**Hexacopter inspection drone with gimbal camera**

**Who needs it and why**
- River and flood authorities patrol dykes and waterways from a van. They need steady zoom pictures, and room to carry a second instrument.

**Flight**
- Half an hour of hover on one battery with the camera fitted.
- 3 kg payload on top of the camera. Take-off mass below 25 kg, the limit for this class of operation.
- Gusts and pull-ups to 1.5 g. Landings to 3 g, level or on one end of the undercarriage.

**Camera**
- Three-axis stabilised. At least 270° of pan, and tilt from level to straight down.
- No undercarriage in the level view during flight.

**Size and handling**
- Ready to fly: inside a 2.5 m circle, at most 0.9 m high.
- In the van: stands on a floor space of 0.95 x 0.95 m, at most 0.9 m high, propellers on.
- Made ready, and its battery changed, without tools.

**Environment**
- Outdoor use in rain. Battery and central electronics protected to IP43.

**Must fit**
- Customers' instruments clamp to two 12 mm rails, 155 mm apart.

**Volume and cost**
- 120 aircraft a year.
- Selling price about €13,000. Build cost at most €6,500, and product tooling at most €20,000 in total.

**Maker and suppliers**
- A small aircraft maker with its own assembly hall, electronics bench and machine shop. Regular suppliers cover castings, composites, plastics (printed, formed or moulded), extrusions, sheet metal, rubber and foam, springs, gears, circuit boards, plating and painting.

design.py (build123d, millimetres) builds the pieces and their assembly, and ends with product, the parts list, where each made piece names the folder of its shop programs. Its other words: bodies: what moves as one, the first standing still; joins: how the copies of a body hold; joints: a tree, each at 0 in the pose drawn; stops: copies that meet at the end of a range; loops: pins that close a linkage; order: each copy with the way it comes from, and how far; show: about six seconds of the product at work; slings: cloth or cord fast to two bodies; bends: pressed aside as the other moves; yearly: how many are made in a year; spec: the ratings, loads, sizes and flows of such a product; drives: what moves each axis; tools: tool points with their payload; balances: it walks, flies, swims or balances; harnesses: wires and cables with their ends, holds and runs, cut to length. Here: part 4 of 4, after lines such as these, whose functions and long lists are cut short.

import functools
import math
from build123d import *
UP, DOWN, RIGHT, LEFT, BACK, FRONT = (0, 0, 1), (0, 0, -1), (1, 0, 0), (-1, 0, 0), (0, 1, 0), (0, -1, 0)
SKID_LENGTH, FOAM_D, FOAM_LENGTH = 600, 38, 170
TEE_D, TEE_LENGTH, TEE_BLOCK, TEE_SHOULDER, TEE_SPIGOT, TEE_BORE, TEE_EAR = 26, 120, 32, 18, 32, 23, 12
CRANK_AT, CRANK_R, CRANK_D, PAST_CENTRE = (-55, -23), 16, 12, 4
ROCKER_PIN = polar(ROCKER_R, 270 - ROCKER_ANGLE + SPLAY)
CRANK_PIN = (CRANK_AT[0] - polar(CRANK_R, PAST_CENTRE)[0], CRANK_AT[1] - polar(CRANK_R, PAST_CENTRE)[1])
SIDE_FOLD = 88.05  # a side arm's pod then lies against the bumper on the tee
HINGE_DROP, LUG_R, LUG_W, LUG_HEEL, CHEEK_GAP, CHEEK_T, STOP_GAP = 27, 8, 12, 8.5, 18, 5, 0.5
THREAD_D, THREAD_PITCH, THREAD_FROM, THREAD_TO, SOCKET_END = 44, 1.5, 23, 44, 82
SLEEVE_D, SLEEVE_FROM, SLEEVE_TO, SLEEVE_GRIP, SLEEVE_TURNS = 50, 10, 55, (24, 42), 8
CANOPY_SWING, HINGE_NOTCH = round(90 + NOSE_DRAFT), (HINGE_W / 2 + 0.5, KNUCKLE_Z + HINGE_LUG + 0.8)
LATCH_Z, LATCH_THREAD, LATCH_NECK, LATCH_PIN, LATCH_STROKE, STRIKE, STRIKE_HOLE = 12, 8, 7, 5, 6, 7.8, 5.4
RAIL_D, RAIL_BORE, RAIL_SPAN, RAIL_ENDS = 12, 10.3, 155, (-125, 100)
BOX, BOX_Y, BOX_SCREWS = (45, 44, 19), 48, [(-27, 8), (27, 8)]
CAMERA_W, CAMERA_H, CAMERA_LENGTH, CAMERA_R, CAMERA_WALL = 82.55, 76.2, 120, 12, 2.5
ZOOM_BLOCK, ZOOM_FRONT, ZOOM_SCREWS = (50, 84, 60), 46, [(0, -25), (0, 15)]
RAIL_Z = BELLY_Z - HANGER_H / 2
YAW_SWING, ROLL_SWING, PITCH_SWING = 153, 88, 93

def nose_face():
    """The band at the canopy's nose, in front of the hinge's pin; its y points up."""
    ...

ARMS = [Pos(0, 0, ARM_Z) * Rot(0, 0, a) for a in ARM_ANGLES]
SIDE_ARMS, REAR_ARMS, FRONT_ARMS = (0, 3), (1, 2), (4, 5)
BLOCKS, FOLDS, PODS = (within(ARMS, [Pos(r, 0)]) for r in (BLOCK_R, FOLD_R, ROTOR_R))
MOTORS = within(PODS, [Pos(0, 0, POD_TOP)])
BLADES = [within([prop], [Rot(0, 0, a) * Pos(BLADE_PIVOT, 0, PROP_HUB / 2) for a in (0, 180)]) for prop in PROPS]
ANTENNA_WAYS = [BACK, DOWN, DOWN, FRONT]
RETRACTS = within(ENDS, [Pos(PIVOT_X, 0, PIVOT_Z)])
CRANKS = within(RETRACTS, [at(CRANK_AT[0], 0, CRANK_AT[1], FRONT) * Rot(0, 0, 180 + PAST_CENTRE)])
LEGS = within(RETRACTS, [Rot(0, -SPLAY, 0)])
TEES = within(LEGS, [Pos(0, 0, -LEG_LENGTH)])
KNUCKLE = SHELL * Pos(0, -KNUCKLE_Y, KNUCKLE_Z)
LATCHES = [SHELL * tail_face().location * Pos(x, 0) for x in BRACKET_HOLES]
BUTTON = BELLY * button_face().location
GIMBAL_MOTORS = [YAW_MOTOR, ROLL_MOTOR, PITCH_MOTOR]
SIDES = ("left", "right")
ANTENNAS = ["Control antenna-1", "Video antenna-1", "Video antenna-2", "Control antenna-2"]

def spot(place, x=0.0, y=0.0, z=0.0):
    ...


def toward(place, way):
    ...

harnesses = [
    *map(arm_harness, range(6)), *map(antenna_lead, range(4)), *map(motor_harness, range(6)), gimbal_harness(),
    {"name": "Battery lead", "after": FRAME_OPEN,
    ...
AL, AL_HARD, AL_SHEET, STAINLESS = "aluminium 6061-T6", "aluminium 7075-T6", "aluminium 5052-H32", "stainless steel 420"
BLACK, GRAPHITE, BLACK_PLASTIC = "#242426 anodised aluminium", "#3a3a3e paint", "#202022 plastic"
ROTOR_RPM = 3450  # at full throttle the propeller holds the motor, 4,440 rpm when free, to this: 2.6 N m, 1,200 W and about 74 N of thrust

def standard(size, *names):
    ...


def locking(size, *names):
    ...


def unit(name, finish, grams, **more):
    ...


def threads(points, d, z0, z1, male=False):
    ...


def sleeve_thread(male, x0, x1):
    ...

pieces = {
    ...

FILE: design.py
    "Interface box": unit("gimbal controller and video interface box 12 V 2 W with card slot", BLACK, 45, threads=threads(BOX_SCREWS, 2.5, 0, 5)),
    "Zoom block": unit("30x zoom camera block 12 V 4 W with coaxial video output and inertial sensor", "#101012 plastic", 240, threads=threads(ZOOM_SCREWS, 2.5, CAMERA_WALL - CAMERA_H / 2, CAMERA_WALL - CAMERA_H / 2 + 5.5)),
    "Camera window": unit("coated glass window 62 x 54 x 2", "#14161a glass", 16, material="glass"),
    "Damper": unit("gimbal damping ball, rubber", "black rubber", 2, material="rubber"),
    "Belly grommet": unit("rubber cable grommet 16 x 12", "black rubber", 1, material="rubber EPDM"),
    "Pod grommet": unit("rubber cable grommet 12 x 7.5", "black rubber", 1, material="rubber EPDM"),
    "Deck grommet": unit("rubber sealing grommet 16 x 3", "black rubber", 1, material="rubber EPDM"),
    "Rail plug": unit("ribbed tube plug 12", BLACK_PLASTIC, 1, material="LDPE"),

    "Tie mount": unit("self-adhesive cable tie mount 12.5 x 12.5", BLACK_PLASTIC, 0.5, material="PA6"),
    "Pitch bearing inner ring": {"bought": "BEARING 6901"},
    "Pitch bearing outer ring": {"bought": "BEARING 6901"},
    **locking("ISO7380 M3x8", "Standoff screw", "Root screw", "Receiver screw", "Cap screw", "Tray screw", "Yaw stop screw"),
    **locking("ISO7380 M3x6", "Bracket screw", "Hinge screw", "Canopy screw", "Retract screw"),
    **locking("ISO7380 M3x5", "Cross screw", "Strut screw"),
    **locking("ISO7380 M3x20", "Prop screw"),
    **locking("ISO7380 M2.5x6", "Box screw", "Barrel screw", "Camera screw"),
    **locking("ISO4762 M2.5x8", "Yaw screw", "Trunnion screw"),
    **locking("ISO4762 M2.5x12", "Stator screw"),
    **locking("ISO7380 M2.5x16", "Rotor screw"),
    **locking("ISO4762 M2.5x20", "Hub screw"),
    **locking("ISO4762 M3x4", "Stop screw"),
    **locking("ISO4762 M3x8", "Adapter screw"),
    **locking("ISO4762 M3x12", "Base screw", "Tee screw"),
    **locking("ISO4762 M3x14", "Pod clamp screw", "Board screw"),
    **locking("ISO4762 M3x40", "Mount screw"),
    **locking("ISO4762 M3x25", "Servo screw", "Hanger screw"),
    **locking("ISO4762 M3x30", "Controller screw"),
    **locking("ISO4762 M4x6", "Bridge screw"),
    **locking("ISO4762 M4x10", "Motor screw"),
    **locking("ISO4762 M4x14", "Collar screw"),
    **standard("ISO7380 M3x30", "Fan screw"),
    **standard("TAPPING 2.9x9.5", "Dome screw", "Stack screw"),
    **standard("ISO10511 M3", "Lock nut"),
    "Fold nut": unit("thin stainless lock nut DIN 985 M5 with nylon insert", "blackened steel", 1.2, material="stainless steel 304", threads=threads([(0, 0)], 5, 0, 5)),
    **standard("ISO4035 M6", "Antenna nut"),
    **standard("ISO4035 M8x0.75", "Latch nut"),
    **standard("CLINCH M3", "Clinch nut"),
    **standard("DIN6799 5", "Circlip"),
    "Stop pin": unit("hardened dowel pin ISO 8734 5 x 55", "stainless steel", 8.4, material=STAINLESS),
    "Link pin": unit("hardened dowel pin ISO 8734 5 x 18", "stainless steel", 2.7, material=STAINLESS),
    "Limit pin": unit("hardened dowel pin ISO 8734 3 x 22", "stainless steel", 1.2, material=STAINLESS),
    "Pitch pin": unit("hardened dowel pin ISO 8734 3 x 14", "stainless steel", 0.8, material=STAINLESS),
    "Cross pin": unit("slotted roll pin ISO 8752 2.5 x 12", "stainless steel", 0.3, material=STAINLESS),
}
pieces["Fold socket"]["threads"] = sleeve_thread(True, THREAD_FROM, THREAD_TO)
pieces["Lock sleeve"]["threads"] = sleeve_thread(False, THREAD_FROM + 2, SLEEVE_TO)

bodies, joins, joints, stops, loops, drives = {"frame": []}, [], [], [], [], []


def some(piece, first, count=1):
    """Names of copies; first counts from 0."""
    return [f"{piece}-{first + k + 1}" for k in range(count)]


def put(copies, way=None, travel=40, place=Location()):
    step = {"put": [copies] if isinstance(copies, str) else copies}
    return {**step, "from": toward(place, way), "travel": travel} if way else step


def hinge(name, on, moves, place, axis, **more):
    joints.append({"name": name, "type": "hinge", "on": on, "moves": moves, "at": spot(place), "axis": toward(place, axis), **more})


def propeller_of(k):
    """Its hub and its two blades."""
    hand = "CW" if k % 2 else "CCW"
    return some(f"Propeller hub {hand}", k // 2) + some(f"Propeller {hand}", k - k % 2, 2)


def arm_steps(k):
    """Lists one arm's bodies, joins and joints, and gives the steps that build it on the bench."""
    n, place, opened = k + 1, ARMS[k], 360 * SLEEVE_TURNS
    one = lambda piece: f"{piece}-{n}"
    many = lambda piece, count: some(piece, k * count, count)
    step = functools.partial(put, place=place)
    arm_tube = next(f"{kind} arm tube-{arms.index(k) + 1}" for kind, arms in (("Side", SIDE_ARMS), ("Rear", REAR_ARMS), ("Front", FRONT_ARMS)) if k in arms)
    seal = f"Side grommet-{SIDE_ARMS.index(k) + 1}" if k in SIDE_ARMS else f"Arm grommet-{(REAR_ARMS + FRONT_ARMS).index(k) + 1}"
    aerial = [] if k in FRONT_ARMS else [one("Antenna saddle"), *(some("Antenna nut", SIDE_ARMS.index(k)) if k in SIDE_ARMS else []), ANTENNAS[k]]
    cross, stop_screws, bushes, washers = many("Cross screw", 4), many("Stop screw", 2), many("Fold bush", 2), many("Friction washer", 2)
    (hub, *blades), spin = propeller_of(k), DOWN if k % 2 else UP
    motor = [one("Motor base"), one("Motor stator"), *many("Motor bearing", 2)]
    bodies[f"arm {n}"] = [*map(one, ("Fold socket", "Pod", "Pod grommet", "Pod clamp screw", "Pod cap", "Thermal pad", "Speed controller", "Lamp board")), arm_tube, *aerial, *stop_screws, cross[3], *motor,
                          *many("Cap screw", 3), *many("Long spacer", 2), *many("Controller screw", 2), *many("Motor screw", 4)]
    bodies[f"sleeve {n}"] = [one("Lock sleeve"), one("Drag ring")]
    bodies[f"rotor {n}"] = [one("Motor bell"), one("Prop adapter"), hub, *many("Adapter screw", 4), *many("Prop screw", 4)]
    joins.extend([[one("Stub tube"), one("Root block"), "glue"], [one("Fold root"), one("Stub tube"), "glue"], [one("Fold socket"), arm_tube, "glue"], [one("Pod"), arm_tube, "clamp"],
                  [seal, one("Stub tube"), "glue"], [one("Arm plug"), one("Stub tube"), "press"], [one("Pod grommet"), one("Pod"), "snap"], *[[saddle, arm_tube, "glue"] for saddle in aerial[:1]]])
    folded, rest = (SIDE_FOLD, [one("Pod cap"), f"Bumper-{SIDE_ARMS.index(k) + 1}"]) if k in SIDE_ARMS else (90, [one("Fold socket"), one("Fold root")])
    # For transport the hub is set across the arm, and both blades are folded toward the arm's root.
    stowed = {f"lock {n}": opened, f"rotor {n}": 90, f"blade {2 * n - 1}": 90, f"blade {2 * n}": -90}
    hinge(f"fold {n}", "frame", f"arm {n}", FOLDS[k] * Pos(0, 0, -HINGE_DROP), BACK, range=[0, folded], after=stowed, holds_by=[washers[0], one("Fold socket")])
    hinge(f"lock {n}", f"arm {n}", f"sleeve {n}", FOLDS[k], RIGHT, type="screw", pitch=THREAD_PITCH, range=[0, opened], holds_by=[one("Drag ring"), arm_tube])
    hinge(f"rotor {n}", f"arm {n}", f"rotor {n}", MOTORS[k], spin)
    for name, copy, pivot in zip((f"blade {2 * n - 1}", f"blade {2 * n}"), blades, BLADES[k]):
        bodies[name] = [copy]
        hinge(name, f"rotor {n}", name, pivot, spin, range=[-90, 90], holds_by=[hub, copy])
        stops.extend({"joint": name, "at": end, "between": [copy, hub]} for end in (-90, 90))
    stops.extend([{"joint": f"fold {n}", "at": 0, "between": [one("Fold socket"), one("Fold root")]},
                  {"joint": f"fold {n}", "at": folded, "between": rest},
                  {"joint": f"lock {n}", "at": 0, "between": [one("Lock sleeve"), one("Fold root")]},
                  {"joint": f"lock {n}", "at": opened, "between": [one("Lock sleeve"), stop_screws[0]]}])
    drives.append({"joint": f"rotor {n}", "by": [one("Motor stator"), one("Motor bell")], "rated": 1.5, "peak": 2.6, "speed": ROTOR_RPM * 6})
    return [
        {"group": f"pod {n}", "steps": [
            step(one("Pod")), step(one("Pod grommet"), LEFT, 50), step([*motor, one("Motor bell")], UP), step(many("Motor screw", 4), DOWN, 60), step(one("Thermal pad"), DOWN, 60), step(one("Speed controller"), DOWN, 60),
            step(many("Long spacer", 2), DOWN, 60), step(one("Lamp board"), DOWN), step(many("Controller screw", 2), DOWN, 60), step(one("Prop adapter"), UP), step(many("Adapter screw", 4), UP)]},
        {"group": f"sleeve {n}", "steps": [step(one("Lock sleeve")), step(one("Drag ring"), RIGHT)]},
        {"group": f"outer arm {n}", "steps": [
            step(one("Fold socket")), step(f"@sleeve {n}", RIGHT, 80), step(arm_tube, RIGHT, 50), step(stop_screws[0], FRONT), step(stop_screws[1], BACK),
            *[step(copy, ANTENNA_WAYS[k]) for copy in aerial], step(f"@pod {n}", RIGHT), step(cross[3], FRONT), step(one("Pod clamp screw"), FRONT)]},
        {"group": f"whole arm {n}", "steps": [
            step(one("Root block")), step(one("Stub tube"), RIGHT, 50), step(cross[2], FRONT), step(seal, RIGHT, 130), step(one("Fold root"), RIGHT, 50), step(cross[0], FRONT), step(cross[1], BACK),
            *[{"put": [bush], "path": [toward(place, (0, side * 7, 0)), toward(place, (0, 0, -30))]} for bush, side in zip(bushes, (1, -1))],
            step(f"@outer arm {n}", RIGHT), step(washers, DOWN, 20), step(one("Disc spring stack"), FRONT), step(one("Fold pin"), FRONT, 50), step(one("Fold nut"), BACK)]},
    ]


def retract_steps(k):
    """The same for one leg: its retract, its holder, and its strut with the skid."""
    n, side, place = k + 1, SIDES[k], RETRACTS[k]
    one = lambda piece: f"{piece}-{n}"
    step, on_leg, on_crank = (functools.partial(put, place=p) for p in (place, LEGS[k], CRANKS[k]))
    link_pins, stop_pins, sleeves, plugs, strut_screws, tee_screws = (some(piece, 2 * k, 2) for piece in ("Link pin", "Stop pin", "Skid sleeve", "Skid plug", "Strut screw", "Tee screw"))
    bushes, stroke = some("Bush", 4 * k, 4), 180 + 2 * PAST_CENTRE
    bodies[f"{side} crank"] = [*map(one, ("Crank", "Crank shaft", "Cross pin", "Servo output")), link_pins[0]]
    bodies[f"{side} link"] = [one("Link")]
    bodies[f"{side} landing gear"] = [*map(one, ("Leg holder", "Leg collar", "Collar screw", "Strut", "Tee", "Bumper", "Skid")), link_pins[1], *sleeves, *plugs, *strut_screws, *tee_screws]
    joins.extend([*[[copy, one("Retract base"), "press"] for copy in bushes + stop_pins], [link_pins[0], one("Crank"), "press"], [link_pins[1], one("Leg holder"), "press"],
                  [one("Cross pin"), one("Crank"), "press"], [one("Leg collar"), one("Leg holder"), "clamp"], [one("Leg holder"), one("Strut"), "clamp"], [one("Tee"), one("Strut"), "glue"],
                  [one("Tee"), one("Skid"), "clamp"], [one("Bumper"), one("Tee"), "glue"], *[[copy, one("Skid"), "glue"] for copy in sleeves + plugs]])
    hinge(f"{side} retract", "frame", f"{side} crank", CRANKS[k], DOWN, range=[0, stroke])
    hinge(f"{side} link", f"{side} crank", f"{side} link", place * Pos(CRANK_PIN[0], 0, CRANK_PIN[1]), FRONT)
    hinge(f"{side} gear swing", "frame", f"{side} landing gear", place, FRONT)  # the crank swings it through 70 degrees, up to level
    loops.append({"between": [f"{side} link", f"{side} landing gear"], "at": spot(place, ROCKER_PIN[0], 0, ROCKER_PIN[1]), "axis": toward(place, BACK)})
    stops.extend({"joint": f"{side} retract", "at": end, "between": [one("Crank"), pin]} for end, pin in zip((0, stroke), stop_pins))
    drives.append({"joint": f"{side} retract", "by": [one("Servo case"), one("Servo output")], "rated": 3, "peak": 6, "speed": 45})
    retract = {"group": f"{side} retract", "steps": [
        step(one("Retract base")), *[{"put": [bush], "path": [toward(place, (0, way * 8, 0)), [0, 0, -60]]} for bush, way in zip(bushes, (1, -1, 1, -1))],
        step(f"@{side} crank", DOWN, 60), step(one("Crank shaft"), FRONT, 70), on_crank(one("Cross pin"), BACK), step(stop_pins, BACK, 70),
        step(some("Long spacer", 12 + 4 * k, 4), FRONT), step([one("Servo case"), one("Servo output")], FRONT), step(some("Servo screw", 4 * k, 4), FRONT, 60)]}
    crank = {"group": f"{side} crank", "steps": [step(one("Crank")), step(one("Link"), UP), step(link_pins[0], BACK)]}
    holder = [on_leg(one("Leg holder"), (1, 0, -0.4), 60), step(one("Leg pin"), FRONT, 70), step(one("Circlip"), DOWN, 30), step(link_pins[1], BACK, 50),
              on_leg(one("Leg collar"), DOWN), on_leg(one("Collar screw"), FRONT)]
    leg = [{"group": f"{side} leg", "steps": [
        step(one("Tee")), step(one("Skid"), FRONT, 380), on_leg(tee_screws, UP), on_leg(one("Strut"), UP), on_leg(one("Bumper"), RIGHT),
        *[step(copy, way, 190) for pair in (strut_screws, sleeves, plugs) for copy, way in zip(pair, (FRONT, BACK))]]}, on_leg(f"@{side} leg", DOWN, 100)]
    return [crank, retract, put(f"@{side} retract", DOWN, 100)], holder, leg


arm_groups = [step for k in range(6) for step in arm_steps(k)]
retracts, holders, legs = (a + b for a, b in zip(retract_steps(0), retract_steps(1)))

bodies["yaw arm"] = ["Gimbal rotor-1", "Yaw arm-1", "Gimbal stator-2", "Barrel cap-1", "Cable bush-1", *some("Limit pin", 0, 4), *some("Rotor screw", 0, 4), *some("Stator screw", 0, 4), *some("Barrel screw", 0, 2)]
bodies["yoke"] = ["Gimbal rotor-2", "Yoke-1", "Gimbal stator-3", "Bearing housing-1", "Pitch bearing outer ring-1", *some("Barrel cap", 1, 2), *some("Rotor screw", 4, 4), *some("Stator screw", 4, 8),
                  *some("Barrel screw", 2, 4), *some("Limit pin", 4, 2), *some("Pilot bush", 0, 2), "Cable bush-2"]
bodies["camera"] = ["Gimbal rotor-3", "Pitch hub-1", "Trunnion-1", "Pitch pin-1", "Pitch bearing inner ring-1", "Camera housing-1", "Camera bezel-1", "Camera window-1", "Camera back-1", "Zoom block-1",
                    *some("Hub screw", 0, 4), *some("Trunnion screw", 0, 3), *some("Camera screw", 0, 10)]
GIMBAL_AXES = [("gimbal yaw", "frame", "yaw arm", YAW_SWING, [["Limit pin-1", "Yaw stop-1"], ["Limit pin-2", "Yaw stop-1"]]),
               ("gimbal roll", "yaw arm", "yoke", ROLL_SWING, [["Limit pin-5", "Limit pin-3"], ["Limit pin-6", "Limit pin-4"]]),
               ("gimbal pitch", "yoke", "camera", PITCH_SWING, [["Pitch pin-1", "Bearing housing-1"]] * 2)]
for k, (name, on, moves, swing, pairs) in enumerate(GIMBAL_AXES):
    hinge(name, on, moves, GIMBAL_MOTORS[k], DOWN, range=[-swing, swing])
    stops.extend({"joint": name, "at": end, "between": pair} for end, pair in zip((-swing, swing), pairs))
    drives.append({"joint": name, "by": some("Gimbal stator", k) + some("Gimbal rotor", k), "rated": 0.15, "peak": 0.2, "speed": 90})

bodies["canopy"] = ["Canopy-1", "Hinge wing-1", "Dome-1", "Deck grommet-1", "Ground plane-1", "Satellite receiver-1", "Air stack-1", "Vent screen-2", "Lanyard eyelet-2", "Tie mount-8", *some("Standoff", 8, 3),
                    *some("Receiver screw", 0, 6), *some("Dome screw", 0, 6), *some("Stack screw", 0, 4), *[copy for piece in ("Canopy screw", "Grille", "Latch body", "Latch nut") for copy in some(piece, 0, 2)]]
for n, place in enumerate(LATCHES, 1):
    name, pair = f"latch {n}", [f"Latch plunger-{n}", f"Latch body-{n}"]
    bodies[name] = pair[:1]
    hinge(name, "canopy", name, place, UP, type="slide", range=[0, LATCH_STROKE], holds_by=pair)
    stops.extend({"joint": name, "at": end, "between": pair} for end in (0, LATCH_STROKE))
hinge("canopy", "frame", "canopy", KNUCKLE, RIGHT, range=[0, CANOPY_SWING], after={"latch 1": LATCH_STROKE, "latch 2": LATCH_STROKE}, holds_by=["Latch plunger-1", "Canopy bracket-1"])
stops.append({"joint": "canopy", "at": CANOPY_SWING, "between": ["Hinge wing-1", "Hinge base-1"]})

GASKETS = some("End gasket", 0, 2) + some("Side gasket", 0, 4)
# Pads, gaskets, tie mounts and the bulkhead stick by adhesive film, and rubber parts are pulled through their holes
joins += [
    *[[pad, other, "glue"] for pad, box in (("Avionics pad-1", "Flight controller-1"), ("Thermal pad-7", "Radio-1"), ("Thermal pad-8", "Radio-1")) for other in ("Lower plate-1", box)],
    *[[copy, sheet, "press"] for copy, sheet in zip(some("Clinch nut", 0, 10), ["Canopy bracket-1"] * 2 + ["Hinge bracket-1"] * 2 + ["Upper plate-1"] * 6)],
    *[[mount, "Lower plate-1", "glue"] for mount in some("Tie mount", 0, 7)], ["Tie mount-8", "Canopy-1", "glue"], ["Tie mount-9", "Upper plate-1", "glue"],
    *[[strip, "Belly-1", "glue"] for strip in GASKETS],
    *[[grille, "Dome-1", "glue"] for grille in some("Grille", 0, 2)],
    *[["Lanyard-1", eyelet, "crimp"] for eyelet in some("Lanyard eyelet", 0, 2)],
    *[[copy, "Canopy-1", "glue"] for copy in some("Latch nut", 0, 2)],  # bonded in, so that none can shake off onto the power board
    *[[ball, plate, "snap"] for ball in some("Damper", 0, 12) for plate in ("Mount plate-1", "Carrier plate-1")],
    *[[strap, other, "tie"] for strap in some("Battery strap", 0, 2) for other in ("Battery tray-1", "Battery-1")],
    *[[f"Rail {block}-{k + 1}", f"Rail-{k // 2 + 1}", "clamp"] for block in ("hanger", "clamp") for k in range(4)],
    *[[f"Rail plug-{k + 1}", f"Rail-{k // 2 + 1}", "press"] for k in range(4)],
    *[[f"Thermal pad-{k + 1}", f"Pod-{k + 1}", "glue"] for k in range(6)],
    *[[pin, "Yaw arm-1" if k < 4 else "Yoke-1", "press"] for k, pin in enumerate(some("Limit pin", 0, 6))], ["Pitch pin-1", "Trunnion-1", "press"],
    ["Cable bush-1", "Yaw arm-1", "glue"], ["Cable bush-2", "Yoke-1", "glue"], ["Cable bush-3", "Carrier plate-1", "glue"],
    ["Bulkhead-1", "Lower plate-1", "glue"], ["Battery pad-1", "Battery tray-1", "glue"], ["Satellite receiver-1", "Ground plane-1", "glue"], ["Camera window-1", "Camera bezel-1", "glue"],
    ["Air stack-1", "Canopy-1", "glue"], ["Battery plug-1", "Battery-1", "press"], ["Belly grommet-1", "Belly-1", "snap"], ["Deck grommet-1", "Canopy-1", "snap"],
    ["Pitch bearing inner ring-1", "Trunnion-1", "press"], ["Pilot bush-1", "Yoke-1", "glue"], ["Pilot bush-2", "Yoke-1", "glue"],
]

order = [
    put("Lower plate-1"), put("Bulkhead-1", DOWN), put(some("Standoff", 0, 8), UP), put(some("Standoff screw", 0, 8), DOWN),
    put("Fan-1", DOWN), put("Vent screen-1", DOWN), put(some("Fan screw", 0, 4), UP), put(some("Lock nut", 4, 4), DOWN),
    *retracts, put(some("Retract screw", 0, 4), UP), *[put(copies, way, 60) for k, way in enumerate((FRONT, BACK)) for copies in (some("Bridge plate", k), some("Bridge screw", 4 * k, 4))],
    put(some("Board spacer", 0, 4), UP), put("Power board-1", UP, 60), put(some("Board screw", 0, 4), UP), put(some("Lock nut", 0, 4), DOWN, 90),
    *arm_groups, *[put(f"@whole arm {k + 1}", UP, 60) for k in range(6)], put(some("Root screw", 24, 20), DOWN), put(some("Base screw", 0, 4), DOWN, 80),
    *holders, put(some("Belly post", 0, 4), DOWN), put(some("Standoff screw", 16, 4), UP, 60),
    *[put(f"Arm plug-{k + 1}", LEFT, place=ARMS[k]) for k in range(6)],
    put([*some("Tie mount", 0, 7), "Avionics pad-1", *some("Thermal pad", 6, 2)], UP, 60), put(["Flight controller-1", "Radio-1"], UP, 60), put(some("Side wall", 0, 4), UP, 60),
    put(some("Pod cap", 0, 6), DOWN), put(some("Cap screw", 0, 18), DOWN),
    {"group": "strike", "steps": [put("Canopy bracket-1"), put(some("Clinch nut", 0, 2), DOWN)]},
    {"group": "hinge", "steps": [put("Hinge bracket-1"), put(some("Clinch nut", 2, 2), DOWN), put(["Hinge base-1", "Hinge wing-1"], UP), put(some("Hinge screw", 0, 2), DOWN)]},
    {"group": "top", "steps": [
        put("Upper plate-1"), put(some("Clinch nut", 4, 6), DOWN), put("@strike", DOWN), put("@hinge", DOWN), put(["Lanyard eyelet-1", "Tie mount-9"], UP), put(some("Bracket screw", 0, 4), UP)]},
    put("@top", UP), put(some("Root screw", 0, 24) + some("Standoff screw", 8, 8), UP),
    put(some("Tray spacer", 0, 6), UP), put("Battery tray-1", UP), put(some("Tray screw", 0, 6), UP), put("Battery pad-1", UP),
    {"group": "belly", "steps": [put("Belly-1"), put(GASKETS, UP), put("Belly grommet-1", DOWN),
                                 put("Button seal-1", UP, 30, BUTTON), put("Power button-1", UP, 30, BUTTON), put("Button nut-1", DOWN, 20, BUTTON)]},
    put("@belly", DOWN, 200),
    *[step for k in (0, 1) for step in (
        {"group": f"rail {k + 1}", "steps": [put(some("Rail", k)), put(some("Rail clamp", 2 * k + 1), BACK, 130), put(some("Rail hanger", 2 * k + 1), BACK),
                                             put(some("Rail hanger", 2 * k), FRONT, 60), put(some("Rail clamp", 2 * k), FRONT),
                                             put(some("Rail plug", 2 * k), FRONT), put(some("Rail plug", 2 * k + 1), BACK)]},
        put(f"@rail {k + 1}", DOWN))],
    put(some("Hanger screw", 0, 4), DOWN), *legs,
    {"group": "trunnion", "steps": [put("Trunnion-1"), put("Pitch pin-1", LEFT)]},
    {"group": "yaw arm", "steps": [put("Yaw arm-1"), put("Cable bush-1", UP), put(some("Limit pin", 0, 2), UP), put(some("Limit pin", 2, 2), BACK)]},
    {"group": "yoke", "steps": [put("Yoke-1"), put("Cable bush-2", BACK), put(some("Limit pin", 4, 2), BACK)]},
    {"group": "camera", "steps": [
        put("Camera housing-1"), put("Pitch hub-1", RIGHT), put(["Gimbal stator-3", "Gimbal rotor-3"], RIGHT), put(some("Hub screw", 0, 4), LEFT, 110),
        put("Zoom block-1", FRONT, 120), put(some("Camera screw", 8, 2), DOWN), put("@trunnion", LEFT), put(some("Trunnion screw", 0, 3), LEFT),
        put(["Pitch bearing inner ring-1", "Pitch bearing outer ring-1"], LEFT), put("Bearing housing-1", LEFT),
        put("Camera bezel-1", FRONT), put(some("Camera screw", 0, 2), RIGHT), put(some("Camera screw", 2, 2), LEFT), put("Camera window-1", FRONT)]},
    {"group": "gimbal", "steps": [
        put("Carrier plate-1"), put(["Cable bush-3", "Interface box-1"], UP), put(some("Box screw", 0, 2), DOWN), put("Yaw housing-1", DOWN), put(["Gimbal stator-1", "Gimbal rotor-1"], DOWN), put(some("Yaw screw", 0, 4), UP),
        put("Yaw stop-1", DOWN), put("Yaw stop screw-1", UP), put("@yaw arm", DOWN), put(some("Rotor screw", 0, 4), DOWN), put(["Gimbal stator-2", "Gimbal rotor-2"], FRONT), put(some("Stator screw", 0, 4), BACK),
        put("@yoke", FRONT), put(some("Rotor screw", 4, 4), FRONT), put("@camera", FRONT, 120), put("Pilot bush-1", RIGHT), put("Pilot bush-2", LEFT),
        put(some("Stator screw", 4, 4), RIGHT), put(some("Stator screw", 8, 4), LEFT),
        *[put(copies, way) for k, way in enumerate((BACK, RIGHT, LEFT)) for copies in (some("Barrel cap", k), some("Barrel screw", 2 * k, 2))],
        {"put": ["Camera back-1"], "path": [[0, 10, 0], [0, 0, -90]]},
        put(some("Camera screw", 4, 2), RIGHT), put(some("Camera screw", 6, 2), LEFT),
        put(some("Damper", 0, 12), UP), put("Mount plate-1", UP)]},
    put("@gimbal", DOWN), put(some("Safety post", 0, 4), DOWN), put(some("Mount screw", 0, 4), DOWN, 60),
    put("Battery-1", UP), {"put": some("Battery strap", 0, 2), "in_place": "tied"}, put(["Battery plug-1", *some("Plug contact", 0, 2)], RIGHT, 20),
    {"group": "canopy", "steps": [
        put("Canopy-1"), put("Tie mount-8", DOWN), put("Deck grommet-1", UP), put("Air stack-1", UP), put("Vent screen-2", DOWN), put(some("Stack screw", 0, 4), DOWN),
        put(some("Standoff", 8, 3), UP), put(some("Receiver screw", 0, 3), DOWN), put("Ground plane-1", UP), put(some("Receiver screw", 3, 3), UP),
        put("Satellite receiver-1", UP), put("Dome-1", UP, 80), put("Lanyard eyelet-2", DOWN), put(some("Dome screw", 0, 6), DOWN), put(some("Grille", 0, 2), FRONT, 120),
        put(some("Latch nut", 0, 2), DOWN, 20, LATCHES[0])]},
    put("@canopy", UP, 130), put(some("Canopy screw", 0, 2), UP, 20, nose_face().location), {"put": ["Lanyard-1"], "in_place": "threaded"},
    *[put([f"Latch body-{n}", f"Latch plunger-{n}"], UP, 20, LATCHES[0]) for n in (1, 2)],
    *[put(propeller_of(k), UP) for k in range(6)], put(some("Prop screw", 0, 24), UP),
]


def flying(turns, retract, yaw, roll, pitch, seconds):
    rotors = {f"rotor {k + 1}": 360 * turns for k in range(6)}
    return {"move": {**rotors, **{f"{side} retract": retract for side in SIDES}, "gimbal yaw": yaw, "gimbal roll": roll, "gimbal pitch": pitch}, "seconds": seconds, "steady": True}


product = {
    "name": "Hexacopter inspection drone with gimbal camera",
    "yearly": 120,
    "pieces": pieces,
    "bodies": bodies,
    "joins": joins,
    "joints": joints,
    "stops": stops,
    "loops": loops,
    "bends": [["End gasket-2", "Canopy-1"]],  # beside the hinge, the canopy's rim rolls in the foam as it opens
    "drives": drives,
    "tools": [{"on": "Rail-1", "at": [0, 30, RAIL_Z - RAIL_D / 2], "payload_kg": 3}],
    "balances": True,
    "harnesses": harnesses,
    "slings": [["Lanyard-1", "frame", "canopy"]],
    "order": order,
    "show": [flying(1.8, 0, 0, 0, 0, 0.8), flying(4.4, 188, 0, 0, 30, 1.2), flying(6.7, 188, 120, 25, 60, 1), flying(9.8, 188, -120, -25, 85, 1.4), flying(11.6, 188, 0, 0, 20, 0.9), flying(14, 0, 0, 0, 0, 1.2)],
    # IP43 is meant for the room above the bulkhead. The pods, the dome and the legs' bay are open and drain, and the folds have no seal
    "spec": {"grams": 21200, "volts": 44.4, "watts": 2450, "run_hours": 0.5, "ip": 43, "use": "outdoor", "rpm": ROTOR_RPM,
             # An arm's share of 25 kg at 1.5 g on three arms, and a leg's in a landing at 3 g, level or on one end of its skid
             "loads": [{"on": f"Pod-{k + 1}", "newtons": 123, "way": UP, "at": spot(MOTORS[k])} for k in range(6)]
             + [{"on": f"Tee-{k + 1}", "newtons": 368, "way": UP, "at": spot(TEES[k], z=-TEE_D / 2)} for k in range(2)]
             + [{"on": "Skid-1", "newtons": 368, "way": UP, "at": spot(TEES[0], y=SKID_LENGTH / 2 - 15)}]},
}
